Hand-over note, customer visit, night cleaning

I visited a cleaning contractor that looks after shopping centres and station halls and can't fill its night shifts. It wants a self-driving floor scrubber-dryer that wets, scrubs and dries the floor by itself. Staff must also be able to drive it by hand. We would build 200 a year.

What they need:
- 1,200 m² an hour on straight runs and at least 40 L of clean water.
- Three hours on a charge, one shift a night, recharged from a wall socket before the next. 24 V, like their other machines.
- It must take the 508 mm disc brushes with three lugs that they stock.
- A dry floor behind it, also in bends of 0.5 m radius. It must turn round by itself in a 1.6 m aisle.
- It goes through 900 mm doors and into a goods lift 1,500 mm deep. Staff must see over it: 1,150 mm high at most.
- Empty, no more than 220 kg, because of their vans' tail lifts.
- By itself it works on level floors only and must stop short of stairs. Staff take it, full, over 8 % ramps.
- It will catch on door frames. That must not break it, and it must not go on and leave a wet floor.
- Emptying, rinsing and changing worn cleaning parts without tools.
- No wheel marks on stone. Water and detergent get everywhere.
- Approval to IEC 63327.

Factory cost should stay under 14,000 euros, and tooling for the whole machine under 100,000 euros. We are a sheet-metal machine builder, and two fitters will assemble it.

## Design

## What one night asks for

A 508 mm brush needs 0.66 m/s for 1,200 m²/h. I set 0.8 m/s, which gives 0.508 × 0.8 × 3,600 = 1,460 m²/h and leaves room for overlap.

- **Mass:** 195 kg empty plus 44 kg of water is 239 kg.
- **Ramp:** 239 × 9.81 × 0.08 = 188 N, plus 2 % rolling drag, is 235 N.
- **Energy:** about 1,200 W for brush and suction and 200 W for the rest. Three hours take 4.2 kWh.

## Where everything goes

The drive wheels stand near the middle. The brush is centred 348 mm ahead of their axle, the caster swivels are 284 mm behind it, and a squeegee trails at the rear. The batteries stand in a bay through the clean-water tank, with the dirty-water tank on top.

| Question | Chosen | Rejected, and why |
|---|---|---|
| Steering | Two driven wheels, two casters | A steered 230 mm wheel ahead of the brush: 1,330 + 230 = 1,560 mm, too long for the lift |
| Battery | Lithium, 48 kg | Lead at 35 Wh/kg, 80 % usable: 150 kg, so 297 kg empty |
| Tanks | Stacked on the centre line | Side by side, 280 mm apart: 44 kg changing sides shifts 242 N between wheels that carry 900 N each |
| Squeegee | Swings 40° each way | Fixed: leaves a wet strip in bends |
| Brush lift | Parallel links | One arm, 278 mm long: 20 mm of float tilts the brush 4.1°, and its hub allows 3° |
| Tank shells | Rotational moulding | Injection moulds of this size would use up the tooling money |

## Wheels, brakes and the edge of a stair

The ramp needs 235 × 0.115 / 2 = 13.5 N m per wheel. Each 200 W gearmotor gives 17 N m, and its spring brake holds the same.

Full, the machine brakes at 2 × 17 / 0.115 / 239 = 1.24 m/s². From 0.8 m/s it stops in 0.26 m, plus 0.16 m for a 0.2 s delay: 0.42 m. The nose reaches 0.63 m ahead of the axle, so drop sensors that looked only 0.6 m ahead would let it hang over the edge. They must look beyond 0.63 + 0.42 = 1.05 m. The front ones, aimed 17° below level through notches in the shelf skirt, watch the floor 1.13 m ahead, outside the tyres' tracks. The casters should lift only at about 2 m/s², an estimate to be tested.

Each drive wheel carries about 900 N, 60 mm outside the chassis flange. Two 6204 bearings sit side by side, so the outer one takes 900 × 53 / 14 = 3.4 kN. Rated at 13 kN, it lasts (13 / 3.4)³ = 56 million turns, or 14,000 hours at 0.8 m/s on straight runs. Side forces in turns shorten that. The 20 mm axle sees 900 × 39 / 785 = 45 MPa.

## A brush that lies flat

Two 200 mm links carry the deck through 80 mm of lift. The actuator's upper pin floats in 20 mm slots, so the brush follows the floor. Two springs bring its load to an estimated 295 to 380 N.

With a friction of 0.25 at a mean radius of 186 mm, the brush needs 380 × 0.186 × 0.25 = 18 N m. The motor gives 22 N m at 200 rpm.

The deck weighs about 18 kg. At the bottom of its travel, lifting takes 177 × 196 / 80 = 434 N of the actuator's 750 N.

## A squeegee wider than the body

The rear blade spans 770 mm. In a 0.5 m bend, the brush's inner edge runs 355 mm from the turning centre. A fixed blade's inner tip would run at 425 mm and miss 70 mm of water. Swung inward by 29°, the tip runs at 228 mm.

The end rollers make the squeegee 795 mm wide against a 560 mm body, so it will hook on door frames. Its knobs sit in slots that open to the rear, and it should pull off at about 160 N. A sensor sees it leave and stops the robot. When the squeegee is raised, a sprung bar holds it straight. The bar gives way by 20 mm, so a hooked squeegee can swing aside.

Lifting about 8 kg at 250 mm takes some 220 N on the 90 mm lever. The actuator gives 750 N.

## Water and air

The clean tank holds 44 L, filled to 4 mm below its overflow. A float shuts off the suction at 47 L, so the dirty tank can take a full load. With a blocked hose it sees 0.15 bar. It therefore has 8 mm walls and three floor ribs, against 6 mm walls in the clean tank. The motor's wet exhaust leaves through a pipe that leads past the batteries and out under the chassis.

## Making 200 a year

| Pieces | Material | Process and what it asks |
|---|---|---|
| Tanks, lid, fill cover, trap | HDPE | Rotational moulding: rounded corners, blind bosses for inserts, slotted hinges and large holes for 1 % scatter |
| Bumper | ABS | Vacuum forming: open underneath |
| Pan, cross member, outriggers | S355, 4 mm | Laser, press brake for the pan, welding, powder |
| Tower, post, shelf | S235, 4 mm | Laser, press brake for tower and post, welding, powder |
| Lift and swing arms, pitch bracket | S355, 3 to 4 mm | Laser, press brake |
| Console sides; wrap | S235; stainless 304; 2 mm | Laser, press brake |
| Squeegee top and ribs | Stainless 304, 3 and 4 mm | Laser, rolling, welding |
| Brush shroud | Aluminium 5052, 2.5 mm | Spinning |
| Bearing housings, brush hub | Aluminium 6061 | Turning |
| Axles; pivot pins | Stainless 303; 42CrMo4 | Turning; pins also ground |
| Blades; skirt | NR, 4 mm; EPDM, 3 mm | Cut flat from sheet |
| Squeegee's end dams | NR | Compression moulding, in one small mould |
| Rollers; roller arms | Acetal; PA12 | Turning; printing |

## Bought parts, safety and leads

Two 12.8 V, 200 Ah batteries in series give 5.1 kWh. Motors, actuators, casters, non-marking wheels and sensors are bought.

Two laser scanners look out through the 40 mm gap between bumper and shelf skirt. To save the cost of a third, none looks to the rear, and the robot never reverses by itself. But its tail swings out as it turns and can crush someone against a shelf, so it needs one more at each rear corner after all, to watch the squeegee's sweep; a single one in the middle would have the swinging suction hose in its view. Where the two can sit, clear of tank, hoses and squeegee, and which fields still let the robot turn, has to be worked out. A safety controller has three cut-offs: main contactor, motor torque and brakes.

The harness runs down the rear post and forward beside the batteries, which lift out between its two halves. The brush and suction leads have loops for the deck's lift and the tipping tank.

## Building and servicing it

1. Weld and coat the chassis, then bolt on the gearmotors and bearing units.
2. Fit the bumper, deck, squeegee linkage and post electrics.
3. Lower the clean tank over the frame, then fit wheels, casters and batteries.
4. Add the console, the dirty tank, and last the squeegee and brush.

Whether two fitters can build 200 a year isn't shown; the hours per machine have to be worked out.

The dirty tank tips 90° to reach the batteries. Its suction cuff is pulled off and its drain hose unclipped first.

## Check against the brief

| Target | Verdict |
|---|---|
| 1,200 m²/h | Met: 1,460 on straight runs, before overlap |
| 40 L | Met: 44 L |
| Three hours, 24 V | Met with new batteries: 4.2 of 5.1 kWh, if the power estimate holds. Below 82 % of their capacity it fails, so the maker must say when that comes |
| Recharged by next night | Met: 200 Ah / 13 A = 15.4 h, of the 21 h that three hours' work leaves |
| 508 mm brush | Diameter met; the drive plate takes three lugs on a 132 mm circle, to be checked on a brush from their stock |
| Driven by hand | Met: handle with a run lever, up to 1.2 m/s. Two geared wheels resist being steered by a push, so the lever has a paddle for each. Letting one go slows its wheel to a third of the other's speed, which is then held to 0.6 m/s: a bend of 250 × 1.33 / 0.67 = 500 mm. How well staff steer with it is to be tested |
| Dry in 0.5 m bends | Blade covers the track; pick-up to be tested |
| 1.6 m aisle | Missed: it fits, with a circle of about 1.4 m, but mustn't turn by itself without the two rear scanners; whether the scanners' fields allow the turn is to be tested |
| Door, lift, height | Met: 795 of 900 wide, 1,330 of 1,500 long, 1,010 of 1,150 high |
| 220 kg empty | Met: 195 kg, an estimate to be weighed |
| Stops short of stairs | Not shown: by the sum, on level floor, the nose stops 1.13 - 0.42 - 0.63 = 0.08 m short, which 0.1 s more delay would use up. Delay, brake torque and sensor aim must be measured, or the speed cut; grip on wet stone, and whether the drop sensors see polished stone at 17°, to be tested |
| 8 % ramp | Met for climbing: 13.5 of 17 N m; downhill the brakes leave 1.24 - 0.78 = 0.46 m/s², so 1.6 m from 1.2 m/s, before any delay. A lower speed for ramps has to be worked out, and stopping tested |
| Door frames | To be tested |
| No tools | Met for emptying (drain hose), rinsing (lid), brush (twists off), rear blade (latch) and front blade (thumb screws). A worm-drive band on the splash skirt would need a screwdriver, so its band has a hand latch, reached between left wheel and bumper. Glued end dams couldn't be changed, so the squeegee's plug into its top and click into its ribs, to be tested for leaks |
| No marks; wet use | Drive tyres are non-marking; the casters' plastic wheels, corrosion, and splashes into console and post to be tested |
| IEC 63327 | Missed without the rear scanners and a safety-rated camera; with them, to be tested |
| Cost and tooling | Not costed, so neither limit is shown until pieces, bought parts and moulds are priced; moulded tanks and sheet metal serve them, two more scanners and a dearer camera don't |

These weak spots stay open until the contractor says whether it can work with them:

- At 0.4 to 1.4 L/min the water lasts 110 down to 31 minutes, so staff refill during the shift. Three hours without them would take at least 72 L.
- Charging takes too long for a second shift.
- The robot can't back out of a gap too narrow to turn in, so staff must keep it out or fetch it.

One more I can't accept: obstacles lower than the scanners' view, about 180 mm, are left to the camera and the bumper, which gives far less than the stopping distance. A sleeper's arm in a station hall lies that low, so the camera must become a safety-rated one that stops the robot from more than 0.42 m away. Which one fits behind the front panel, clear of the rising brush motor, and sees the floor over the machine's full width has to be worked out.

The model that follows has neither this camera nor the two rear scanners yet. Both changes must be in it before I release it.

design.py (build123d, millimetres) builds the pieces and their assembly, and ends with product, the parts list, where each made piece names the folder of its shop programs. Its other words: bodies: what moves as one, the first standing still; joins: how the copies of a body hold; joints: a tree, each at 0 in the pose drawn; stops: copies that meet at the end of a range; loops: pins that close a linkage; rolls: how it runs on the floor; springs: their two ends; cables: drawn only; order: each copy with the way it comes from, and how far; show: about six seconds of the product at work; along: threaded on before the wire is fixed; carries: the load of its use; yearly: how many are made in a year; spec: the ratings, loads, sizes and flows of such a product; drives: what moves each axis. Part 1 of 6:

FILE: design.py
import functools
import math

from build123d import *

# Self-driving scrubber-dryer. x forward, y to the left, z up; the origin lies on the floor under the drive axle.

# ---- White body
HALF, WAIST, DRAFT = 280, 560, 1  # half width, height of the widest line, mould draft
NOSE_FROM, NOSE, TAIL = 60, 494, 70
CROWN = [(-400, 1012), (-300, 1012), (-180, 1000), (-33, 966), (115, 896), (265, 804), (390, 728), (500, 676)]  # x, z
BACK = [(600, -372), (710, -372), (820, -345), (905, -314), (1010, -298)]  # z, x where the tail begins to round
WALL, COVER_WALL, EDGE, POWDER_R = 6, 4, 6, 1.7  # the melting powder rounds the inside corners
# With the hose blocked (0.15 bar) the recovery tank's ribbed floor rises 2 at the motor, at 10 MPa
VAC_WALL, FLOOR_RIBS = 8, [(-213, 50), (-130, 110), (-40, 110)]  # its wall; its cross ribs: x, height
RIB_WIDE, RIB_KNEE, RIB_END = 20, 110, (238, 30)  # each rib falls from its knee to its end (y, height), round which the water drains
SILL, SEAM, NOSE_TOP, CHIN, ARCH_R, HEEL_X = 150, 589, 718, 278, 140, -348
TANK_FRONT, SEAM_GAP, SEAM_BEND = 208, 6, (128, 90)  # where the seam sweeps up: x, radius
SEAT_AT, SEAT_TILT, SEAT_LONG = (-188, 0, 913), 25, 264
RECESS_HALF, RECESS_FLOOR, HOOD_EAVES, HOOD_RIDGE = 137, 255, 940, 994
BAY_X, BAY_HALF = (-372, 170), 194  # battery bay
POCKET_HALF, POCKET_TOP = 160, 490  # room of the brush motor
WELL_X, WELL_D, WELL_TOP = -70, 190, 722  # well of the suction motor
MOUTH_AT, MOUTH = 128, (170, 200, 40)  # opening under the lid: length, width, corner
FILL_X, FILL_D, SIEVE_RIM, FILL_LEVEL = 300, 76, 5, 552  # the tank holds its 44 L when the water shows in the sieve's floor
OVERFLOW_AT, OVERFLOW_TUBE, OVERFLOW_LIP = (212, -102), (32, 3, 106), FILL_LEVEL + 4  # outside, wall, length; what is poured in beyond that runs out to the floor
LEAF, LEAF_HOLE, HINGE_PITCH = 3.5, 32, 60  # hinge: leaf thickness, axis to screws, screw spacing
TANK_HINGE, TANK_HINGE_Y = (TANK_FRONT + LEAF, 0, NOSE_TOP + LEAF), 105
LID_HINGE_AT, LID_HINGE_Y = (175,), 219  # on the seat
INLET_AT, INLET_D, DRAIN_AT, DRAIN_D, DRAIN_TILT = (-305, 174), 44, (-395, -190), 34, 45  # in the floors of the recovery tank's wings
NOTCH_X, NOTCH_HALF, NOTCH_FLOOR = -345, 222, 480  # both hoses lie in this open notch, and rise out of it as the tank tips
HORN_TURN, HORN_OFFSET, HORN_DROP, HORN_D, HORN_LONG, EXHAUST_REACH = -15, 53, 42, 38, 100, 150  # the suction motor's outlet and its elbow
OUTLET, OUTLET_D = (-172, -232), 30

BULKHEAD_D, FULL_SWITCH = 21, (-172, -130)
STANDPIPE_TUBE = (40, 3, 114)  # outside, wall, length: welded into the well's roof, it ends above the highest water
TANK_SEAL, SEAL_SQUEEZE = 2, 0.3  # rubber between a tank and its level switch
INSERTS = {5: (7, 9), 8: (11, 13)}  # brass inserts by their thread: diameter of the moulded pocket, length
TANK_LEAF_SCREWS = [(TANK_HINGE[0] + LEAF_HOLE, y + d) for y in (-TANK_HINGE_Y, TANK_HINGE_Y) for d in (-HINGE_PITCH / 2, HINGE_PITCH / 2)]
LID_LEAF_SCREWS = [(x + d, LID_HINGE_Y - LEAF_HOLE) for x in LID_HINGE_AT for d in (-HINGE_PITCH / 2, HINGE_PITCH / 2)]
TANK_REAR_SCREWS, TANK_FRONT_SCREWS = [(-246, -243), (-246, 243)], [(170, -220), (170, 220)]
TANK_HOLE, FOOT_WASHER, LEAF_SLOT = 15, (9, 28, 3), 2  # the mouldings scatter by 1 %: each foot may lie 3.5 off its place, each hinge screw 2
VAC_FAN, VAC_PCD, VAC_SEAL = 66, 160, 4  # fan housing's height, screw circle, gasket as squeezed
RING_THICK, RING_HOLE, RING_WASHER = 2, 7.5, (5.3, 15, 2)  # the suction motor's ring: each of the tank's inserts may lie 1.25 off its place
LID_RANGE, STAY_ALONG, STAY_Y = 110, 240, (-60, -90)  # the lid's check wire, on the seat: its eye on the tank, and on the lid
STRUT_FOOT, STRUT_HEAD, STRUT_SCREWS = (114, 161), (90, 570), [(10, 140), (54, 140)]  # gas spring of the recovery tank
STRUT_LONG, STRUT_STROKE = 685, 300  # with the tank shut, 25 of its stroke are left

# ---- Chassis, all
PAN_TOP, PAN_HALF, PAN_X, WING_X, WING_HALF = 172, 190, (-362, 100), (-340, -226), 262
PAN_UNDER = PAN_TOP - 4
POST_X, POST_HALF, POST_DEEP, POST_TOP, POST_WALL = -308, 128, 54, 880, 4
WAY_AT, WAY = (-340, 514), (24, 58)  # the harness leaves the post through both flanges
TOWER_X, TOWER_HALF, TOWER_DEEP, TOWER_TOP = 31, 50, 62, 568
OUTRIGGER_Y, FLANGE_X = 168, (-160, 70)
CROSS_X, CROSS_LOW, CROSS_HOLES = 56, 84, [(-95, 115), (95, 115), (0, 146)]  # the cross member ties the flanges ahead of the axle; motor cables and solution tube pass it at y, z
BATTERY, BATTERY_X, BATTERY_Y, TRAY = (330, 180, 280), -139, 92, 3
BATTERY_TOP, TRAY_HALF = PAN_TOP + TRAY + BATTERY[2], (167.5, 185)  # over the tray's lips
BAR_PAD, PAD_SQUEEZE, PAD_X = (50, 10), 3, (-272, -6)  # side and thickness of the sponge pads, which take up 2 either way in the batteries' height
BAR_Z, BAR_HALF, BAR_TONGUE, BAR_PLAY = BATTERY_TOP + BAR_PAD[1] - PAD_SQUEEZE, 26, 16, 4
BAR_SCREWS = [(-14, BAR_Z + 24), (14, BAR_Z + 24)]
CABLE_HOLES, LEAD_HOLES, CABLE_HOLE_D = [(-340, -111), (-340, 111), (80, -136), (80, 136)], [(70, 480), (-102, 480)], 20  # in the pan; in the post (to the right, z)
CLINCH, SENSOR_HOLE = {4: 5.4, 5: 6.4, 6: 8.7}, 18.5  # holes of self-clinching nuts, and of M18 sensors
VALVE_AT, VALVE_HOLES, EARTH_AT = (-184, -100), 22, (-210, 88)
COVER_X, COVER_Z, COVER_LIP, COVER_SCREWS, TAB, TAB_THICK = POST_X - POST_DEEP - 6, (235, 582), 550, [(-113, 465), (113, 465)], 22, 10
POST_EARTH, WRAP_EARTH = (-60, 632), (-560, 20)
DRAIN_HOSE, CLIP_STAND, LOOP_Z, CAP_AT = 38, 44, 286, (-515, 826)  # the drain hose hangs in a loop, and its cap is clipped above the water
HOSE_Z, INLET_LEG, TERMINAL, TERMINAL_HIGH = SEAM - 29, 90, (125, 43), 18
EXHAUST_TUBE, EXHAUST_LOW, EXHAUST_SCREWS = (50, 1.5, 400), 170, [(-24, -24), (24, 24)]  # outside, wall, length; screws from the pipe's axis

# ---- Running gear
WHEEL_R, WHEEL_FACE, WHEEL_WIDE = 115, 280, 60
AXLE_D, BEARING_D, BEARING_W, HOUSING_PCD = 20, 47, 14, 84  # 6204
HUB_Z, KEY_Z, CIRCLIP_Z = (52, 82), (-45, 67), (0, -72.1)  # along the axle from the pan's flange; keys DIN 6885 6 x 6 x 25
KEY, KEYWAY, AXLE_THREAD = (6, 25, 3.5), (6, 12.8), 18  # keyseat: width, length, depth; keyway: width, reach from the axis
CASTER_X, CASTER_Y, CASTER_H, CASTER_R, CASTER_TRAIL, CASTER_HOLES = -284, 170, 158, 50, 28, (30, 40)  # at any swivel the casters clear the fully swung squeegee
RELEASE_AT = (-174, 133)  # eye of each brake's release lever: x, and inward from the pan's flange

# ---- Sensor shelf, bumper and front panel
SHELF_TOP, SHELF_X, SHELF_HALF, SHELF_R, SKIRT_LOW = 232, (150, 532), 240, 135, 197
SHELF_UNDER, SPACER = SHELF_TOP - 4, CHIN - SHELF_TOP
BUMPER_X, BUMPER_R, BUMPER_REAR, BUMPER_Z = 347, 285, 177, (65, 123, 157)  # z: foot, knee, top
BUFFERS, WHISKERS = [(215, -130), (215, 130), (400, -200), (400, 200)], [(290, -155), (290, 155)]
WHISKER_HOLE = 5
SCANNERS, SCANNER_HOLES = [(476, -140), (476, 140)], 31
MARKER_AT, MARKER = (360, 213), (70, 24)  # amber lamp on the skirt: x, z; length, height
PANEL_X, PANEL_HALF, PANEL_R, PANEL_TOP = (250, 478), 152, 110, 472
PANEL_SCREWS = [(x, SHELF_TOP + TAB / 2) for x in (296, 354)]  # x, z
SONAR_ANGLE, SONAR_Z, CAMERA_Z, CAMERA_HOLES = 42, 345, 425, 30
# The drop sensors watch the floor 1130 ahead of the drive axle and 600 behind the casters, outside the tyres' tracks
FRONT_DROP, REAR_DROP, DROP_DIP, DROP_HOLES = (461, 197, 9), (-470, 80, 145), (17, 50), 16  # x, y, heading of the left ones; how far front and rear ones look down

# ---- Brush deck; heights from the tips of the bristles
BRUSH_X, BRUSH_D, DECK_LIFT, DECK_UP = 348, 508, 80, 32
SHROUD_R, SHROUD_TOP, SHROUD_LOW, SPLASH_Z = 262, 58, 22, (3, 38)
DRIVE_Z, LUG_PCD, LUG_TWIST, HUB_PCD, MOTOR_PCD = 33, 132, 18, 68, 125
DECK_TOP, BRUSH_BACK, LUG_PLAY = SHROUD_TOP + 6, 40, 0.8  # top of the deck plate; under the heads of the brush's lugs
# The drive plate rocks between two rubber cushions and is driven by four sleeves: the brush tilts 3 degrees any way, against 12 N m
CUSHION, CUSHION_FIT, DRIVE_TUBE = (38, 52, 8), 7, (12, 2.5, 16)  # bore, outside, thickness; as squeezed; the sleeves' outside, wall, length
CATCH_ROOT, CATCH_NOSE, CATCH_BITE, CATCH_SCREWS = (-40, -25), 6, 2, (136, 3, -32.5)  # degrees from a locked lug; a nose stands so deep in its head's way
NOZZLE, NOZZLE_D, SHROUD_HOLE, SHROUD_WALL = (-70, -78), 12.5, 50, 2.5
LINK, LINK_X, LINK_Z, LINK_HALF = 200, 70, (255, 325), 55.6
LINK_ANGLE = math.degrees(math.asin((DECK_UP - DECK_LIFT / 2) / LINK))
LUG_X = LINK_X + LINK * math.cos(math.radians(LINK_ANGLE)) - BRUSH_X
PIN_D, LUG_REACH, EYE_HALF, DECK_EYE_Z, SQUEEGEE_EYE_Z = 9.95, 29, 10, 530, 350
FLOAT = 20  # each actuator's upper pin rises so far in its slots once the tool stands on the floor
PRESS_POST, PRESS_WIRE, PRESS_D, PRESS_FREE = (52, 399), 3, 22, 113  # two springs of 4 N/mm draw the deck's pin down: 295 to 380 N on the brush

# ---- Squeegee, as it stands on the floor
LIFT_AT, LIFT_LEVER, LIFT_RANGE, LIFT_UP = (-250, 0, 122), 90, 14, 10
LIFT_WEB, SWING_X, SWING, SWING_TOP, SWING_HALF = 99, -280, 40, 96, 25
TAIL_R, SPRING_X, SPRING_DROP, SPRING_FREE, SPRING_POST_THREAD = 36, -156, 15, 74, 9
SWING_PLAY = 0.5  # end play between the bush's flange and the washer under it
COLLAR = (16, 10)  # the swing's stop, in a slot of the lift arm: diameter, height
CENTRING_AT, CENTRING_HALF, SWING_HORN = (-303.5, 54), 70, 35  # the rising swing arm's horns meet this bar, which turns it straight
CENTRING_GIVE, CENTRING_REACH = 20, 138  # when a raised tip hooks, the bar gives way so far in its slots and the squeegee swings aside; from the bar to its springs' posts
GIVE_WIRE, GIVE_D, GIVE_FREE = 3.5, 24, 126  # two springs of 6 N/mm hold the bar at the front of its slots, with 150 N each
PITCH_AT, PITCH_CLAMP, PITCH = (-466, 80), 34, 5
PITCH_PLAY, DAM_ANGLE, DAM, DAM_NIB, DAM_PLUG = 0.6, 39, (16, 6), (44, 52), (5.6, 5.2)  # dam: width between the ribs, thickness; foot and top of its nibs; its plug, and the plug's hole
CARRIER_TOP, RIB_LOW, RIB, BLADE, BAND, BAND_Z = 61, 18, 4, 4, 1.5, (21, 47)
BLADE_HOLE_Z = CARRIER_TOP / 2  # the blades' holes lie evenly about both middles, so that each of their four edges can be used
DRAW_BAND, BAND_SLIDE, STUD, STUD_NECK = 0.8, 8, (5, 8, 6.8), (3.6, 5.2)  # unlatched, the rear bands slide so far and lift off the studs: neck, head, height
REAR_ARC, REAR_R, REAR_SPAN, REAR_STUDS = (25, 0), 576, 41, (-39, -19.5, 0, 19.5, 39)  # degrees to the right of the middle
FRONT_ARC, FRONT_R, FRONT_SPAN, FRONT_SCREWS = (200, 0), 697, 32.4, (-29, -14, 0, 14, 29)
BAND_GAP, BAND_END, LATCH_HOOK, LATCH_BASE = (30.8, 32), 40.3, 29.4, (32.4, 37.5)
SQUEEGEE_PORT, KNOBS = -524, [(-522, -70), (-522, 70)]
WATCH, WATCH_SCREWS = (18, 28, 5.5), [(-491.5, -9), (-491.5, 9)]  # the sensor that sees the port, and so the squeegee, in its place
SUPPORT_AT, SUPPORT_Y, SUPPORT_D = (-566, 25), 296, 44  # the wheels bear when the blades have bent by 3
ROLLER_AT, ROLLER_D, ROLLER_Z, ROLLER_SCREW = (-405, 366), 62, 69, (-432, 322)
TRAP_X, TRAP_Z, CUFF_X, CUFF_TILT, CUFF_LONG = -578, (112, 200), -598, 13, 68
TRAP_WALL, TRAP_SEAT, TRAP_OUTLET, CUFF_STUB = 3, (37.9, 30), 30, 40  # seat on the port: diameter, depth

# ---- Console and handle
DESK_AT, DESK_TILT, CONSOLE_HALF, CONSOLE_FRONT = (-662, 0, 826), 15, 130, -320
CONSOLE_KNEE, CONSOLE_HEEL, CONSOLE_LOW, WRAP_END = 646, -626, 575, COVER_X - 2
CONSOLE_SCREWS = [(-340, 640), (-340, 740), (-340, 840)]
DESK_SCREWS, BACK_SCREWS, FOOT_SCREWS, WRAP_SCREW_Y = (40, 320), (680, 785), (-590, -400), 116
BUTTONS, KEY_AT, PILOT_AT = [(52, -43), (52, -80), (97, -88)], (112, -43), (132, -74)  # from the top rear corner, along the slope
LAMP_AT, LAMP = (33, -138), (125, 36)
STOP_AT, DIALS, ROCKER_AT, REAR_SONAR_Z = (-578, 638), [(-496, 715), (-496, 663)], (-496, 612), 729
STRAP_SCREWS, SIDE_EARTH, SOCKET_AT, SOCKET_SCREW = [(-443, 800), (-385, 876)], (-443, 710), (-560, -60), (-18, 17)
BRAKE_KNOB_AT = (-630, 765)  # on the left side
GRIP_WALL, GRIP_GAP = 1.5, 0.5  # the gap is welded shut
GRIP_D, GRIP_X, GRIP_HALF, GRIP_R, GRIP_Z = 22, (22, 194), 108, 44, 108  # over the console's top
STAND_X, STAND_HALF, STAND_SCREWS = (92, 172), 45, [(x, y) for x in (108, 156) for y in (-22, 22)]
TABLET_X, TABLET_SCREWS, TABLET_PLUG_X, GLAND_X = 116, [(x, y) for x in (80, 152) for y in (-65, 65)], 160, 205
TRAY_Z = GRIP_Z - GRIP_D / 2 - 3

# ---- Electrics: length, width, height, and where each sits on a side of the console (x, z) or in the post (to the right, z)
COMPUTER, COMPUTER_AT, PORTS = (130, 115, 52), (-440, 775), 6
DRIVER, DRIVER_AT = (80, 115, 36), (-440, 640)
CONVERTER, CONVERTER_AT = (40, 76, 28), (-570, 772)
SAFETY, SAFETY_AT = (80, 100, 70), (-568, 637)
CHARGER, CHARGER_AT, CHARGER_FEET = (250, 98, 57), (-419, 723), 12  # on the right side: a case of 250 x 90 x 45 on its feet
CONTACTOR, CONTACTOR_AT = (92, 70, 50), (78, 394)
MOTOR_SWITCH, SWITCHES_AT = (48, 48, 44), [(86, 220), (86, 296)]
FUSE_BOX, FUSE_BOX_AT = (110, 76, 44), (-76, 394)
IN_POST = [(FUSE_BOX, FUSE_BOX_AT), *((MOTOR_SWITCH, at) for at in SWITCHES_AT), (CONTACTOR, CONTACTOR_AT)]
ISOLATOR, ISOLATOR_X = (70, 48, 30), -215  # on the battery bar
BOARD, BOARD_Z, BOARD_SCREWS, STANDOFF = (140, 90), 745, [(x, y) for x in (-65, 0, 65) for y in (-40, 40)], 10
BOARD_PLUGS = {"supply": (-53, -38), "deck": (-34, -38), "squeegee": (-14, -38), "valve": (13, -38), "coils": (29, -38), "lamps": (48, -38),
               "control": (-56, 38), "key": (-43, 38), "logic supply": (-28, 38), "safety": (-14, 38), "desk": (20, 38), "sensors": (46, 38), "can": (58, 4)}  # from the board's middle: to the right, up

# ---------------------------------------------------------------- features
CUT = Mode.SUBTRACT


def outline(points):
    """A face through (x, y) or (x, y, corner radius)."""
    face = Face(Wire.make_polygon([p[:2] for p in points]))
    for x, y, r in (p for p in points if len(p) > 2):
        face = face.fillet_2d(r, [min(face.vertices(), key=lambda v: math.hypot(v.X - x, v.Y - y))])
    return face if face.normal_at().Z > 0 else -face


def oblong(x0, x1, y0, y1, r=0):
    return [(x, y, r)[:3 if r else 2] for x, y in ((x0, y0), (x1, y0), (x1, y1), (x0, y1))]


def both_sides(half):
    """An outline from its left half."""
    return [*half, *((p[0], -p[1], *p[2:]) for p in reversed(half) if p[1])]


def plate(points, z0, z1, at=Plane.XY, mode=Mode.ADD):
    """An outline, extruded from z0 to z1 over a plane."""
    extrude(at.offset(z0) * outline(points), amount=z1 - z0, dir=at.z_dir, mode=mode)


def block(x0, x1, y0, y1, z0, z1, r=0, at=Plane.XY, mode=Mode.ADD):
    plate(oblong(x0, x1, y0, y1, r), z0, z1, at, mode)


def rods(d, z0, z1, spots=((0, 0),), at=Plane.XY, mode=Mode.ADD):
    """Round bosses from z0 to z1 over a plane."""
    extrude([at.offset(z0) * Pos(x, y) * Face(Wire.make_circle(d / 2)) for x, y in spots], amount=z1 - z0, dir=at.z_dir, mode=mode)


def holes(d, z0, z1, spots=((0, 0),), at=Plane.XY):
    rods(d, z0, z1, spots, at, CUT)


def turned(profile, at=Plane.XY, mode=Mode.ADD, arc=(0, 360)):
    """A profile of (radius, z), revolved about the plane's z."""
    revolve(at * Rot(0, 0, arc[0]) * (Plane.XZ * outline(profile)), Axis(at.origin, at.z_dir), arc[1] - arc[0], mode=mode)


def loft_between(low, z0, high, z1):
    return Solid.make_loft([Pos(0, 0, z) * outline(points).outer_wire() for points, z in ((low, z0), (high, z1))], ruled=True)


def grid(xs, ys):
    return [(x, y) for x in xs for y in ys]


def pair(v):
    return -v, v


def polar(r, angle, x=0, y=0):
    return x + r * math.cos(math.radians(angle)), y + r * math.sin(math.radians(angle))


def circle_of(d, count, first=0):
    return [polar(d / 2, first + 360 * k / count) for k in range(count)]


def lean(height):
    return height * math.tan(math.radians(DRAFT))


def flange(at, t, y, x0, x1, leg):
    """A square bend of radius t from x0 to x1 of a sheet that lies on the plane, and its leg of (x, z), whose outside stands at y."""
    side = math.copysign(1, y)
    root = y - 2 * t * side
    revolve(at * Pos(0, root, 0) * (Plane.XZ * outline(oblong(x0, x1, 0, t))), Axis(at.from_local_coords((0, root, 2 * t)), at.x_dir * side), 90)
    plate(leg, *sorted((-y, t * side - y)), Plane(at.location * Plane.XZ.location))


def lip(x0, x1, t, high, r=4):
    return [(x0, 2 * t), (x1, 2 * t), (x1, high, r), (x0, high, r)]


def channel(at, t, half, x0, x1, leg, web=None):
    """A sheet on the plane, with a leg bent up at either side."""
    plate(web or oblong(x0, x1, 2 * t - half, half - 2 * t), 0, t, at)
    for y in pair(half):
        flange(at, t, y, x0, x1, leg)


def strip(points, t, z0, z1, at=Plane.XY):
    """A bent strip whose outside turns left through (x, y, radius); it is z0 to z1 wide."""
    inner = []
    for k, p in enumerate(points):
        ways = [(Vector(b[:2]) - Vector(a[:2])).normalized() for a, b in zip(points[max(k - 1, 0):], points[max(k, 1):k + 2])]
        left = Vector(-ways[0].Y - ways[-1].Y, ways[0].X + ways[-1].X) * (t / (1 + ways[0].dot(ways[-1])))
        inner.append((p[0] + left.X, p[1] + left.Y, *(r - t for r in p[2:])))
    plate(points + inner[::-1], z0, z1, at)


def arc_slot(r, angle, width, z0, z1, at):
    """A slot round the plane's origin, to that angle on either side of its x."""
    turned(oblong(r - width / 2, r + width / 2, z0, z1), at, CUT, pair(angle))
    holes(width, z0, z1, [polar(r, a) for a in pair(angle)], at)


def facing(point, way, x=None):
    return Plane(tuple(point), x or ((1, 0, 0) if abs(way[0]) < 0.9 else (0, 1, 0)), tuple(way))


def radial(centre, r, angle, z, way=1):
    """A plane on a cylinder about an upright axis, facing out (or in)."""
    return Plane((*polar(r, angle, *centre), z), (*polar(1, angle + 90), 0), (*polar(way, angle), 0))


def on(at, z, spots=((0, 0),), flip=False):
    """Places on a plane, z over it; flipped, they face the other way."""
    return [at.location * Location((x, y, z), (180 * flip, 0, 0)) for x, y in spots]


# ---------------------------------------------------------------- datum planes, as the robot stands
UP, DOWN = (0, 0, 1), (0, 0, -1)
FLOOR, FRONT, SIDE = Plane.XY, Plane.YZ, Plane.XZ  # FRONT faces +x, SIDE faces -y (the robot's right)
SEAT = Plane(Location(SEAT_AT, (0, SEAT_TILT, 0)))  # the lid's seat, x down its slope
DESK = Plane(Location(DESK_AT, (0, -DESK_TILT, 0)))  # the console's top, x up its slope
DESK_SIDE = Plane(DESK.location * SIDE.location)
AXLES = [facing((0, s * PAN_HALF, WHEEL_R), (0, s, 0)) for s in pair(1)]
POST_BACK = facing((POST_X - POST_WALL, 0, 0), (-1, 0, 0), (0, -1, 0))  # x toward the robot's right, y up
VAC_SCREWS = [(WELL_X + x, y) for x, y in circle_of(VAC_PCD, 3)]
MOTOR_TOP = WELL_TOP - VAC_SEAL
RING_UNDER = MOTOR_TOP - VAC_FAN - RING_THICK
HORN = Plane((*polar(HORN_OFFSET, HORN_TURN - 90, WELL_X), MOTOR_TOP - HORN_DROP), DOWN, (*polar(1, HORN_TURN), 0))  # z along the motor's outlet
EXHAUST_AT = polar(EXHAUST_REACH, HORN_TURN, HORN.origin.X, HORN.origin.Y)
LID_SOLE = SEAT.offset(2 * LEAF)
STAY_EYES = on(SEAT, 0, [(STAY_ALONG, STAY_Y[0])]) + on(LID_SOLE, 0, [(STAY_ALONG, STAY_Y[1])], True)
TANK_FEET = on(FLOOR, PAN_TOP, TANK_REAR_SCREWS, True) + on(FLOOR, CHIN, TANK_FRONT_SCREWS, True)
SOLUTION_INSERTS = {5: on(FLOOR, NOSE_TOP, TANK_LEAF_SCREWS), 8: TANK_FEET}
RECOVERY_INSERTS = {5: on(SEAT, 0, LID_LEAF_SCREWS) + on(FRONT, TANK_FRONT, [(y, TANK_HINGE[2] + LEAF_HOLE) for _, y in TANK_LEAF_SCREWS]) + on(FLOOR, WELL_TOP, VAC_SCREWS, True),
                    8: on(FLOOR, SEAM, STRUT_SCREWS, True) + STAY_EYES[:1]}
LID_INSERTS = {5: on(LID_SOLE, 0, LID_LEAF_SCREWS, True), 8: STAY_EYES[1:]}
SHELF_OUTLINE = both_sides([(SHELF_X[1], SHELF_HALF, SHELF_R), (SHELF_X[0], SHELF_HALF)])
DECK_WINDOW = both_sides([(BRUSH_X + 80, 76, 30), (BRUSH_X - 16, 76, 10), (BRUSH_X - 40, 100, 10), (SHELF_X[0] - 20, 100)])


# ---------------------------------------------------------------- white body
def curve(rows, at):
    """Height of a smooth curve through the rows."""
    at = min(max(at, rows[0][0]), rows[-1][0])
    k = max(i for i in range(len(rows) - 1) if rows[i][0] <= at)
    rates = [0, *((b[1] - a[1]) / (b[0] - a[0]) for a, b in zip(rows, rows[1:]))]
    rates.append(rates[-1])
    p, q = (2 * a * b / (a + b) if a * b > 0 else 0 for a, b in (rates[k:k + 2], rates[k + 1:k + 3]))
    (x0, a), (x1, b) = rows[k:k + 2]
    t = (at - x0) / (x1 - x0)
    return a + (b - a) * t * t * (3 - 2 * t) + (x1 - x0) * t * (1 - t) * (p * (1 - t) - q * t)


def fullness(x, y, z):
    """1 on the styled surface: flanks, nose, crown and tail, blended as a superellipse."""
    draft = lean(max(WAIST - z, 0))
    flank, nose = abs(y) / (HALF - draft), max(x - NOSE_FROM, 0) / (NOSE - NOSE_FROM - draft)
    crown, tail = max(z - WAIST, 0) / (curve(CROWN, x) - WAIST), max(curve(BACK, z) - x, 0) / (TAIL - draft)
    return flank ** 2.3 + nose ** 3.4 + crown ** 2.1 + tail ** 2.5


def reach(start, way, wall):
    """How far it is from a point inside to the styled surface, less a wall."""
    near, far = 0, 1200
    for _ in range(18):
        mid = (near + far) / 2
        p = q = [s + mid * w for s, w in zip(start, way)]
        for _ in range(2 if wall else 0):
            normal = [fullness(*(v + 0.01 * (i == k) for i, v in enumerate(q))) - fullness(*q) for k in range(3)]
            q = [v + wall * n / (math.hypot(*normal) or 1) for v, n in zip(p, normal)]
        near, far = (mid, far) if fullness(*q) < 1 else (near, mid)
    return near


@functools.cache
def skin(wall=0):
    """Left half of the one body from which tanks and lids are cut, lofted through sections that lie parallel to the lid's seat."""
    pole, along, steps = SEAT.from_local_coords((SEAT_LONG / 2, 0, 0)), tuple(SEAT.x_dir), 40
    top, sections = reach(tuple(pole), tuple(SEAT.z_dir), wall), []
    for k in range(38):
        mid = pole + SEAT.z_dir * (top - 0.3 - 0.7 * k * k) + SEAT.x_dir * (0.1 * k * k)
        front, rear = reach(tuple(mid), along, wall), reach(tuple(mid), [-v for v in along], wall)
        line = [mid + SEAT.x_dir * ((front - rear) / 2 + (front + rear) / 2 * math.cos(math.pi * i / steps)) for i in range(steps + 1)]
        wide = [0, *(reach(tuple(p), (0, 1, 0), wall) for p in line[1:-1]), 0]
        flank = Edge.make_spline([p + (0, w, 0) for p, w in zip(line, wide)], [(0, wide[1], 0), (0, -wide[-2], 0)], parameters=list(range(steps + 1)), scale=False)
        sections.append(Wire([flank, Edge.make_line(line[-1], line[0])]))
    return Solid.make_loft(sections)


def sharp_edges(solid):
    faces = [(f, f.edges()) for f in solid.faces()]
    normals = lambda e: [f.normal_at(e @ 0.5) for f, edges in faces if any(e.is_same(other) for other in edges)]
    return [e for e in solid.edges() for n in [normals(e)] if n[0].get_angle(n[-1]) > 12]


def cut_from_skin(side, wall, edge=EDGE):
    """What of the body lies within a side view: its outside with a rounded rim, or the room behind a wall."""
    wire = side.outer_wire().offset_2d(-wall) if wall else side.outer_wire()
    half = (skin(wall) & Solid.extrude(SIDE.offset(-400) * Face(wire), SIDE.z_dir * 800)).solid()
    if not wall:
        flank = max(half.faces().filter_by(GeomType.BSPLINE), key=lambda f: f.bounding_box().max.Y)
        half = half.fillet(edge, [e for e in flank.edges() if e.bounding_box().max.Y > 60])
    return half.fuse(half.mirror(Plane.XZ)).solid()


def on_seat(along, over=0):
    p = SEAT.from_local_coords((along, 0, over))
    return p.X, p.Z


def bay(wall=0):
    """Battery bay, rear recess and hose notch: the core that the upper mould half of the solution tank carries."""
    rooms = []
    for x0, x1, half, z in ((*BAY_X, BAY_HALF, SILL - 20), (-520, BAY_X[0] + 60, RECESS_HALF, RECESS_FLOOR - wall), (-520, NOTCH_X, NOTCH_HALF, NOTCH_FLOOR - wall)):
        low, high = (oblong(x0 - g, x1 + g, -half - g, half + g, 16 + g) for g in (wall, wall + lean(800 - z)))
        rooms.append(loft_between(low, z, high, 800))
    return [rooms[0], *(room.fillet(14 + wall, room.faces().sort_by(Axis.Z)[0].edges()) for room in rooms[1:])]


@functools.cache
def solution_body(wall=0):
    toe, heel = polar(ARCH_R, 33, 0, WHEEL_R), polar(ARCH_R, 166, 0, WHEEL_R)
    side = outline([(-480, SILL), (HEEL_X - 12, SILL, 12), (HEEL_X, PAN_TOP, 8), (-224, PAN_TOP, 4), (-215, SILL, 14), (heel[0] + 9, SILL), (toe[0] - 9, toe[1]),
                    (138, toe[1], 12), (142, CHIN, 6), (326, CHIN, 20), (520, 585), (520, NOSE_TOP), (TANK_FRONT + SEAM_GAP, NOSE_TOP, 12), (SEAM_BEND[0], SEAM, SEAM_BEND[1]),
                    (-10, SEAM, 14), (-26, SEAM - 9, 10), (-178, SEAM - 9, 10), (-194, SEAM, 14), (-480, SEAM)])
    side = (side - Pos(0, WHEEL_R) * Face(Wire.make_circle(ARCH_R))).face()
    side = side.fillet_2d(11, [v for v in side.vertices() if abs(math.hypot(v.X, v.Y - WHEEL_R) - ARCH_R) < 0.01 and v.Y < 200])
    half = POCKET_HALF + wall
    pocket = [(-half - lean(400), POCKET_TOP - 400), (half + lean(400), POCKET_TOP - 400), (half, POCKET_TOP + wall, 40 + wall), (-half, POCKET_TOP + wall, 40 + wall)]
    body = cut_from_skin(side, wall).cut(*bay(wall), Solid.extrude(FRONT.offset(120) * outline(pocket), (420, 0, 0))).solid()
    if wall:  # the upright corners first, then each rim all round
        body = body.fillet(POWDER_R + 0.1, [e for e in sharp_edges(body) if side.outer_wire().distance_to(((e @ 0.5).X, (e @ 0.5).Z)) > wall + 0.5])
        while rims := sharp_edges(body):
            body = body.fillet(POWDER_R, rims[:1])
    return body


def hood(wall=0):
    """Room of the console under the recovery tank's hood, and well of the suction motor with the pocket of its outlet: both are drawn downward."""
    arch = outline(both_sides([(500, RECESS_HALF + lean(HOOD_EAVES - 500)), (HOOD_EAVES, RECESS_HALF, 55), (HOOD_RIDGE, 0, 200)])).outer_wire()
    front = [(-560, 480), (-252 + wall, 480), (-290 + wall, 1020), (-560, 1020)]
    tunnel = Solid.extrude(Plane((-540, 0, 0), UP, (1, 0, 0)) * Face(arch.offset_2d(wall, Kind.INTERSECTION) if wall else arch), (320, 0, 0)) & Solid.extrude(SIDE.offset(-200) * outline(front), SIDE.z_dir * 400)
    rim = max(tunnel.faces(), key=lambda f: f.normal_at().X).edges().sort_by(Axis.Z)[1:]
    r = WELL_D / 2 + wall
    well = Solid.revolve(Plane.XZ * outline([(0, 500), (r + lean(WELL_TOP - 500), 500), (r, WELL_TOP + wall, 8 + wall), (0, WELL_TOP + wall)]), 360, Axis.Z)
    top, half = WELL_TOP - 14 + wall, HORN_D / 2 + 10 + wall
    low, high = (oblong(0, EXHAUST_REACH + g, -g, g, g - 6) for g in (half + lean(top - 500), half))
    pocket = loft_between(low, 500, high, top)
    pocket = Location((HORN.origin.X, HORN.origin.Y, 0), (0, 0, HORN_TURN)) * pocket.fillet(8 + wall, pocket.faces().sort_by(Axis.Z)[-1].edges())
    return [tunnel.solid().fillet(6 + wall, rim), Pos(WELL_X, 0, 0) * well, pocket]


def floor_rib(x, high, wall=0):
    """A rounded, drafted blade of the lower mould half, over which a rib forms in the recovery tank's floor."""
    (end, low), top, half = RIB_END, SEAM + high, RIB_WIDE / 2 + wall
    side = outline(both_sides([(500, end + lean(SEAM + low - 500)), (SEAM + low, end, 20), (top, RIB_KNEE, 20)])).outer_wire()
    blade = Solid.extrude(Plane((x - 40, 0, 0), UP, (1, 0, 0)) * Face(side.offset_2d(wall, Kind.INTERSECTION) if wall else side), (80, 0, 0))
    taper = outline([(x + s * (half + lean(top - z)), z) for s, z in ((-1, 520), (1, 520), (1, top + 20), (-1, top + 20))])
    blade = (blade & Solid.extrude(SIDE.offset(-HALF) * taper, SIDE.z_dir * 2 * HALF)).solid()
    return blade.fillet(8 + wall, [e for e in sharp_edges(blade) if e.center().Z > 521])


@functools.cache
def recovery_body(wall=0):
    side = outline([(-480, SEAM), (SEAM_BEND[0] - SEAM_GAP, SEAM, SEAM_BEND[1]), (TANK_FRONT, NOSE_TOP, 20), (TANK_FRONT, 1040), (on_seat(SEAT_LONG, 200)[0], 1040), on_seat(SEAT_LONG, 200),
                    (*on_seat(SEAT_LONG), 8), (*on_seat(0), 8), (SEAT_AT[0] - 3, 1040), (-480, 1040)])
    body = cut_from_skin(side, wall).cut(*hood(wall), *(floor_rib(*rib, wall) for rib in FLOOR_RIBS)).solid()
    return body.fillet(POWDER_R + 0.3, sharp_edges(body)) if wall else body


@functools.cache
def lid_body(wall=0):
    side = outline([(*on_seat(2, 2 * LEAF), 12), (*on_seat(SEAT_LONG - 6, 2 * LEAF), 8), on_seat(SEAT_LONG - 8, 260), (SEAT_AT[0] + 6, 1040)])
    return cut_from_skin(side, wall, COVER_WALL)


@functools.cache
def fill_cover_body(wall=0):
    z = NOSE_TOP + SIEVE_RIM
    return cut_from_skin(outline([(TANK_FRONT + 12, z, 8), (500, z), (500, 900), (TANK_FRONT + 15, 900)]), wall, COVER_WALL)


def core_pin(thread, cover=0, top=1):
    """The round-ended pin that moulds an insert's pocket; with a cover, the boss that forms over it."""
    d, long = INSERTS[thread]
    r = d / 2 + cover
    return [(0, top), (r, top), (r, 0.5 - long - r, r - 0.5), (0, 0.5 - long - r)]


def insert_bosses(inserts, wall):
    """Each insert sits, over its whole length, in a blind boss that is moulded with the wall: none of them reaches the water."""
    for cover, top, mode in ((wall + 0.2, -1, Mode.ADD), (0, 1, CUT)):  # the hot pin gathers a little more powder
        add([place * Solid.revolve(Plane.XZ * outline(core_pin(thread, cover, top)), 360, Axis.Z) for thread, places in inserts.items() for place in places], mode=mode)


def make_solution_tank():
    with BuildPart() as tank:
        add(solution_body())
        add(solution_body(WALL), mode=CUT)
        insert_bosses(SOLUTION_INSERTS, WALL)
        holes(FILL_D, NOSE_TOP - 10, NOSE_TOP + 1, [(FILL_X, 0)])
        holes(OUTLET_D, SILL - 1, SILL + 10, [OUTLET])
        holes(OVERFLOW_TUBE[0], POCKET_TOP - 1, POCKET_TOP + 10, [OVERFLOW_AT])
        holes(BULKHEAD_D, SILL - 1, SILL + 10, [(OUTLET[0], -OUTLET[1])])
    return tank.part


def make_recovery_tank():
    length, width, corner = MOUTH
    with BuildPart() as tank:
        add(recovery_body())
        add(recovery_body(VAC_WALL), mode=CUT)
        insert_bosses(RECOVERY_INSERTS, VAC_WALL)
        block(MOUTH_AT - length / 2, MOUTH_AT + length / 2, -width / 2, width / 2, -10, 1, corner, SEAT, CUT)
        holes(STANDPIPE_TUBE[0], WELL_TOP - 1, WELL_TOP + 10, [(WELL_X, 0)])
        for d, spot in ((INLET_D, INLET_AT), (DRAIN_D, DRAIN_AT), (BULKHEAD_D, FULL_SWITCH)):
            holes(d, SEAM - 1, SEAM + 10, [spot])
    return tank.part


def make_lid():
    with BuildPart() as lid:
        add(lid_body())
        add(lid_body(COVER_WALL), mode=CUT)
        insert_bosses(LID_INSERTS, COVER_WALL)
    return lid.part


@functools.cache
def fill_cover_plugged(wall=0):
    r, z = FILL_D / 2 - 3.5 - wall, NOSE_TOP + SIEVE_RIM
    root = [(r, z), (r + wall * 0.3, z + wall * 0.7), (r + wall * 1.2, z + wall * 1.1)] if wall else []
    plug = Solid.revolve(Plane.XZ * outline([(0, z - 16 + wall), (r - 1, z - 16 + wall, 8 - wall), *root, (r, z + 8), (0, z + 8)]), 360, Axis.Z)
    return fill_cover_body(wall).fuse(Pos(FILL_X, 0, 0) * plug).solid()


def make_fill_cover():
    with BuildPart() as cover:
        add(fill_cover_plugged())
        add(fill_cover_plugged(COVER_WALL), mode=CUT)
    return cover.part


def bumper_form(wall=0, foot=BUMPER_Z[0]):
    """The bumper as a solid, run out to the rear: its outside, or the forming tool behind a wall."""
    low, knee, top = BUMPER_Z
    r = BUMPER_R - wall
    profile = [(0, foot), (r + (low - foot) * 3 / (knee - low), foot), (r - 3, knee - wall * 0.4, 14 - wall), (r - 35 + wall * 0.6, top - wall, 14 - wall), (0, top - wall)]
    with BuildPart() as form:
        turned(profile, Plane.XY.shift_origin((BUMPER_X, 0, 0)), arc=(-90, 90))
        plate(both_sides([(z, r, *more) for r, z, *more in profile[1:-1]]), -BUMPER_X, 30 - BUMPER_REAR, Plane((0, 0, 0), (0, 0, 1), (-1, 0, 0)))
    return form.part


def make_bumper():
    top = BUMPER_Z[2]
    with BuildPart() as bumper:
        add(bumper_form())
        add(bumper_form(COVER_WALL, BUMPER_Z[0] - 5), mode=CUT)
        block(0, BUMPER_REAR, -300, 300, 0, 200, mode=CUT)
        plate(DECK_WINDOW, top - 10, top + 1, mode=CUT)
        holes(9, top - 10, top + 1, BUFFERS)
        holes(WHISKER_HOLE, top - 10, top + 1, WHISKERS)
    return bumper.part


# ---------------------------------------------------------------- chassis
def ears(size, at):
    """The two screws of an electric unit whose length stands upright."""
    return [(at[0], at[1] + d) for d in pair(size[0] / 2 + 6)]


def drop_sensors(x, y, heading, z):
    """Right and left, under a sheet; their x points where they look."""
    return [facing((x, s * y, z), DOWN, (*polar(1, s * heading), 0)).location for s in pair(1)]


def drop_screws(x, y, heading):
    return [polar(d, s * heading + 90, x, s * y) for s in pair(1) for d in pair(DROP_HOLES)]


def make_pan():
    edge, deep, (rear, front) = PAN_HALF - 8, PAN_TOP - WHEEL_R + 56, FLANGE_X
    web = both_sides([(PAN_X[1], edge, 8), (WING_X[1], edge, 8), (WING_X[1], WING_HALF, 12), (WING_X[0], WING_HALF, 12), (WING_X[0], 160, 12), (PAN_X[0], 138, 12)])
    with BuildPart() as pan:
        channel(facing((0, 0, PAN_TOP), DOWN), 4, PAN_HALF, rear, front, [(rear, 8), (front, 8), (front, deep, 20), (-70, deep, 30), (rear, 50, 15)], web)
        for axle in AXLES:
            holes(42, -5, 1, at=axle)
            holes(9, -5, 1, circle_of(HOUSING_PCD, 4, 45), axle)
        block(PAN_X[0] - 1, POST_X - 9, -20, 20, PAN_UNDER - 1, PAN_TOP + 1, mode=CUT)  # the actuator's rod passes
        for d, spots in ((CABLE_HOLE_D, CABLE_HOLES), (EXHAUST_TUBE[0] + 1, [EXHAUST_AT]), (5, [(EXHAUST_AT[0] + x, EXHAUST_AT[1] + y) for x, y in EXHAUST_SCREWS]), (TANK_HOLE, TANK_REAR_SCREWS),
                         (4, [EARTH_AT, *grid([VALVE_AT[0] + d for d in pair(VALVE_HOLES)], [VALVE_AT[1]])])):
            holes(d, PAN_UNDER - 1, PAN_TOP + 1, spots)
    return pan.part


def make_cross_member():
    half = PAN_HALF - 4.2
    with BuildPart() as member:
        plate([(s * y, z) for s in pair(1) for y, z in [(half, CROSS_LOW), (half, PAN_UNDER - 5), (half - 5, PAN_UNDER)][::s]], CROSS_X, CROSS_X + 4, FRONT)
        holes(CABLE_HOLE_D, CROSS_X - 1, CROSS_X + 5, CROSS_HOLES, FRONT)
    return member.part


def make_caster_pad():
    with BuildPart() as pad:
        block(-44, 44, -54, 54, 0, PAN_UNDER - CASTER_H, 8)
        holes(8, -1, 11, grid(*map(pair, CASTER_HOLES)))
    return pad.part


def make_tower():
    with BuildPart() as tower:
        channel(facing((TOWER_X, 0, 0), (1, 0, 0), UP), 4, TOWER_HALF, PAN_TOP, TOWER_TOP, [(PAN_TOP, 8), (TOWER_TOP, 8), (TOWER_TOP, 24), (DECK_EYE_Z - 20, 24), (LINK_Z[1] + 30, TOWER_DEEP), (PAN_TOP, TOWER_DEEP)])
        holes(10.2, -60, 60, grid([LINK_X], LINK_Z), SIDE)
        holes(6.6, -60, 60, [PRESS_POST], SIDE)
        holes(CLINCH[6], TOWER_X - 1, TOWER_X + 5, BAR_SCREWS, FRONT)
    return tower.part


def make_post():
    units = [p for unit in IN_POST for p in ears(*unit)]
    with BuildPart() as post:
        channel(facing((POST_X, 0, 0), (-1, 0, 0), UP), POST_WALL, POST_HALF, PAN_TOP, POST_TOP, lip(PAN_TOP, POST_TOP, POST_WALL, POST_DEEP))
        holes(CABLE_HOLE_D, -5, 1, LEAD_HOLES, POST_BACK)
        block(*pair(WAY[0] / 2), *pair(WAY[1] / 2), -140, 140, 9, SIDE.shift_origin((WAY_AT[0], 0, WAY_AT[1])), CUT)
        holes(CLINCH[5], -140, 140, CONSOLE_SCREWS, SIDE)
        block(*pair(BAR_TONGUE + 2), BAR_Z - 4, BAR_Z + 3, -5, 1, 1.5, POST_BACK, CUT)
        holes(4, -5, 1, [*units, POST_EARTH], POST_BACK)
        holes(3, -5, 1, [(x, BOARD_Z + y) for x, y in BOARD_SCREWS], POST_BACK)
    return post.part


def make_cover_tab():
    with BuildPart() as tab:
        block(*pair(TAB / 2), *pair(TAB / 2), 0, TAB_THICK, 2)
        holes(5, -1, TAB_THICK + 1)
    return tab.part


def make_strut_bracket():
    """Under the recovery tank's floor; its leg stands over the left outrigger."""
    (first, _), (last, y), tip = *STRUT_SCREWS, STRUT_HEAD[0] + 14
    start, end, outside, low = first - 15, last + 15, OUTRIGGER_Y + 2, SEAM - STRUT_HEAD[1] + 11
    floor = facing((0, 0, SEAM), DOWN)
    with BuildPart() as bracket:
        plate([(start, 8 - outside), (end, 8 - outside), (end, 16 - y, 6), (start, 16 - y, 6)], 0, 4, floor)
        flange(floor, 4, -outside, start, end, [(start, 8), (end, 8), (end, 9), (tip, 9, 8), (tip, low, 8), (start, low, 6)])
        holes(9, SEAM - 5, SEAM + 1, STRUT_SCREWS)
        holes(8.2, -200, 0, [STRUT_HEAD], SIDE)
    return bracket.part


def make_outrigger():
    """Its fork takes the pan's edge, and the lower prong bears on the cross member."""
    heel, slot = CROSS_X + 4, PAN_UNDER - 0.2
    with BuildPart() as arm:
        plate([(34, PAN_TOP), (PAN_X[1] + 0.2, PAN_TOP), (PAN_X[1] + 0.2, slot), (heel + 5, slot), (heel, slot - 5), (heel, CROSS_LOW + 12), (heel + 14, CROSS_LOW + 12), (170, PAN_UNDER + 2, 60),
               (330, PAN_TOP + 14), (420, SHELF_UNDER - 14), (420, SHELF_UNDER), (110, SHELF_UNDER, 20), (34, PAN_TOP + 22)], -2, 2, SIDE)
        holes(4, -3, 3, [(WHISKERS[0][0] + d, SHELF_UNDER - 16) for d in pair(10)], SIDE)
        holes(8.2, -3, 3, [STRUT_FOOT], SIDE)
    return arm.part


def make_shelf():
    with BuildPart() as shelf:
        plate(SHELF_OUTLINE, SHELF_UNDER, SHELF_TOP)
        plate(DECK_WINDOW, SHELF_UNDER - 1, SHELF_TOP + 1, mode=CUT)
        scanner_screws = [(x + d * math.sqrt(0.5), y - d * math.copysign(math.sqrt(0.5), y)) for x, y in SCANNERS for d in pair(SCANNER_HOLES)]
        for d, spots in ((9, BUFFERS), (TANK_HOLE, TANK_FRONT_SCREWS), (51, SCANNERS), (4, scanner_screws + drop_screws(*FRONT_DROP))):
            holes(d, SHELF_UNDER - 1, SHELF_TOP + 1, spots)
    return shelf.part


def make_shelf_skirt():
    with BuildPart() as skirt:
        strip([(SHELF_X[0], -SHELF_HALF), (SHELF_X[1], -SHELF_HALF, SHELF_R), (SHELF_X[1], SHELF_HALF, SHELF_R), (SHELF_X[0], SHELF_HALF)], 2, SKIRT_LOW, SHELF_UNDER)
        holes(CLINCH[4], -250, 250, [(MARKER_AT[0] + d, MARKER_AT[1]) for d in pair(MARKER[0] / 2 - 8)], SIDE)
        holes(8, -250, 250, [MARKER_AT], SIDE)
        for place in drop_sensors(*FRONT_DROP, SHELF_UNDER):  # they look out through these notches
            block(14, 60, -12, 12, 16, 40, at=Plane(place), mode=CUT)
    return skirt.part


def make_lift_lug():
    high = PAN_UNDER - LIFT_AT[2]
    with BuildPart() as lug:
        plate([(-13, -14, 12), (13, -14, 12), (32, high), (-32, high)], -2, 2)
        holes(10.2, -3, 3)
    return lug.part


def make_centring_lug():
    """The swing arm passes over its slotted heel; its toe carries a spring post"""
    high, heel, toe = PAN_UNDER - CENTRING_AT[1], -CENTRING_GIVE - 11, CENTRING_REACH + 11
    with BuildPart() as lug:
        plate([(heel, -11, 10), (toe, -11, 10), (toe, 11, 10), (19, 34, 10), (21, high), (-15, high), (-9, 11, 3), (heel, 11, 10)], -2, 2)
        with BuildSketch():
            with Locations((-CENTRING_GIVE / 2, 0)):
                SlotOverall(CENTRING_GIVE + 10, 10.3)
        extrude(amount=3, both=True, mode=CUT)
        holes(6.6, -3, 3, [(CENTRING_REACH, 0)])
    return lug.part

def make_actuator_lug():
    half = FLOAT / 2 + 13
    with BuildPart() as lug:
        plate([(-LUG_REACH, -half), (13, 1 - half, 9), (13, half - 1, 9), (-LUG_REACH, half)], -2, 2)
        with BuildSketch():
            SlotOverall(FLOAT + 10, 10.3, rotation=90)
        extrude(amount=3, both=True, mode=CUT)
    return lug.part


def make_battery_tray():
    """A lip on each side keeps the batteries in their place."""
    (x, y), (end, side) = ([half - inset for half in TRAY_HALF] for inset in (2 * TRAY + 4, 2 * TRAY))
    with BuildPart() as tray:
        channel(FLOOR, TRAY, TRAY_HALF[1], -x, x, lip(-x, x, TRAY, 45, 10), both_sides([(end, y), (x, y, 2), (x, side), (-x, side), (-x, y, 2), (-end, y)]))
        for outside in pair(TRAY_HALF[0]):
            flange(Plane(Rot(0, 0, 90)), TRAY, outside, -y, y, lip(-y, y, TRAY, 28, 10))
        holes(40, -1, 3, grid((-80, 80), pair(BATTERY_Y)))  # for plug welds; two also clear the screws of valve and strap
        holes(10, -1, 3, [(VALVE_AT[0] + VALVE_HOLES - BATTERY_X, VALVE_AT[1])])
    return tray.part


def make_battery_bar():
    """Its tongue hooks into the post, with play along it; its front end is pressed down on the pads, and screwed to the tower through slots."""
    under, shoulder = Plane((0, 0, BAR_Z), (0, -1, 0), UP), POST_X + BAR_PLAY
    with BuildPart() as bar:
        plate(both_sides([(TOWER_X - 6, BAR_HALF), (shoulder, BAR_HALF, 3), (shoulder, BAR_TONGUE, 2), (POST_X - POST_WALL - 2 * BAR_PLAY, BAR_TONGUE, 3)]), BAR_Z, BAR_Z + 3)
        flange(under, 3, TOWER_X, *pair(BAR_HALF), lip(*pair(BAR_HALF), 3, 40))
        for y, z in BAR_SCREWS:
            block(y - 3.3, y + 3.3, z - 3 - BAR_PLAY, z + 3 + BAR_PLAY, TOWER_X - 4, TOWER_X + 1, 3.2, FRONT, CUT)
        holes(4, BAR_Z - 1, BAR_Z + 4, grid([ISOLATOR_X + d for d in pair(ISOLATOR[0] / 2 + 6)], [0]))
    return bar.part


def make_bar_pad():
    side, thick = BAR_PAD
    with BuildPart() as pad:
        block(*pair(side / 2), *pair(side / 2), -thick, 0, 3)
    return pad.part


def make_rear_cover():
    """Shuts the post against splashes: its foot stands behind the solution tank's sill, its top reaches up into the console, and two screws hold it."""
    half = POST_HALF + 2.6
    with BuildPart() as cover:
        channel(facing((COVER_X, 0, 0), (1, 0, 0), UP), 2, half, COVER_Z[0], COVER_LIP, lip(COVER_Z[0], COVER_LIP, 2, 13), oblong(*COVER_Z, 4 - half, half - 4))
        holes(5.5, COVER_X - 1, COVER_X + 3, COVER_SCREWS, FRONT)
        holes(CLINCH[5], COVER_X - 1, COVER_X + 3, [(0, LOOP_Z)], FRONT)
    return cover.part


def sonar_seats():
    return [radial((PANEL_X[1] - PANEL_R, s * (PANEL_HALF - PANEL_R)), PANEL_R, s * SONAR_ANGLE, SONAR_Z) for s in pair(1)]


def make_front_panel():
    x0, x1 = PANEL_X
    with BuildPart() as panel:
        strip([(x0, -PANEL_HALF), (x1, -PANEL_HALF, PANEL_R), (x1, PANEL_HALF, PANEL_R), (x0, PANEL_HALF)], 2, SHELF_TOP + 1, PANEL_TOP)
        holes(6, -200, 200, PANEL_SCREWS, SIDE)
        block(-22, 22, CAMERA_Z - 8, CAMERA_Z + 8, x1 - 3, x1 + 1, 4, FRONT, CUT)
        holes(4.5, x1 - 3, x1 + 1, grid(pair(CAMERA_HOLES), [CAMERA_Z]), FRONT)
        for seat in sonar_seats():
            holes(SENSOR_HOLE, -5, 1, at=seat)
    return panel.part


def make_spacer():
    with BuildPart() as spacer:
        turned(SPACER_PROFILE)
    return spacer.part


def make_tank_foot():
    with BuildPart() as foot:
        turned(FOOT_PROFILE)
    return foot.part


# ---------------------------------------------------------------- turned pieces: (radius, z)
SPACER_PROFILE, FOOT_PROFILE = ([(4.5, 0), (r - 0.5, 0), (r, 0.5), (r, SPACER - 0.5), (r - 0.5, SPACER), (4.5, SPACER)] for r in (10, 14))
COLLAR_PROFILE = [(3.2, 0), (COLLAR[0] / 2 - 0.5, 0), (COLLAR[0] / 2, 0.5), (COLLAR[0] / 2, COLLAR[1] - 0.5), (COLLAR[0] / 2 - 0.5, COLLAR[1]), (3.2, COLLAR[1])]
SLEEVE_LONG = LINK_HALF - 5.8 - EYE_HALF
SLEEVE_PROFILE = [(5.1, 0), (7.5, 0), (8, 0.5), (8, SLEEVE_LONG - 0.5), (7.5, SLEEVE_LONG), (5.1, SLEEVE_LONG)]
SWING_BUSH_PROFILE = [(6.05, SWING_PLAY - 3), (18, SWING_PLAY - 3), (18, 0), (8.02, 0), (8.02, 2.5), (7.7, 2.8), (6.05, 2.8)]
HOUSING_OUTSIDE = [(51, 0), (52, 1), (52, 9.5), (51.5, 10), (31, 10), (31, 36), (29, 38)]
HOUSING_BORE = [(BEARING_D / 2 + 0.5, 0), (BEARING_D / 2, 0.5), (BEARING_D / 2, 2 * BEARING_W), (20.5, 2 * BEARING_W), (20, 2 * BEARING_W + 0.5), (20, 35), (15, 35), (15, 38)]
AXLE_PROFILE = [(9, -77), (9.98, -76), (9.98, -4), (10, -3.5), (10, 2 * BEARING_W), (12, 2 * BEARING_W), (12.5, 2 * BEARING_W + 1), (12.5, HUB_Z[0]), (9.98, HUB_Z[0]), (9.98, HUB_Z[1] - 2), (9, HUB_Z[1] - 1)]
AXLE_CENTRE = 4  # depth of the centre hole
CIRCLIP_GROOVES = [(9.5, z - 1.3, z) for z in CIRCLIP_Z]  # DIN 471, 20
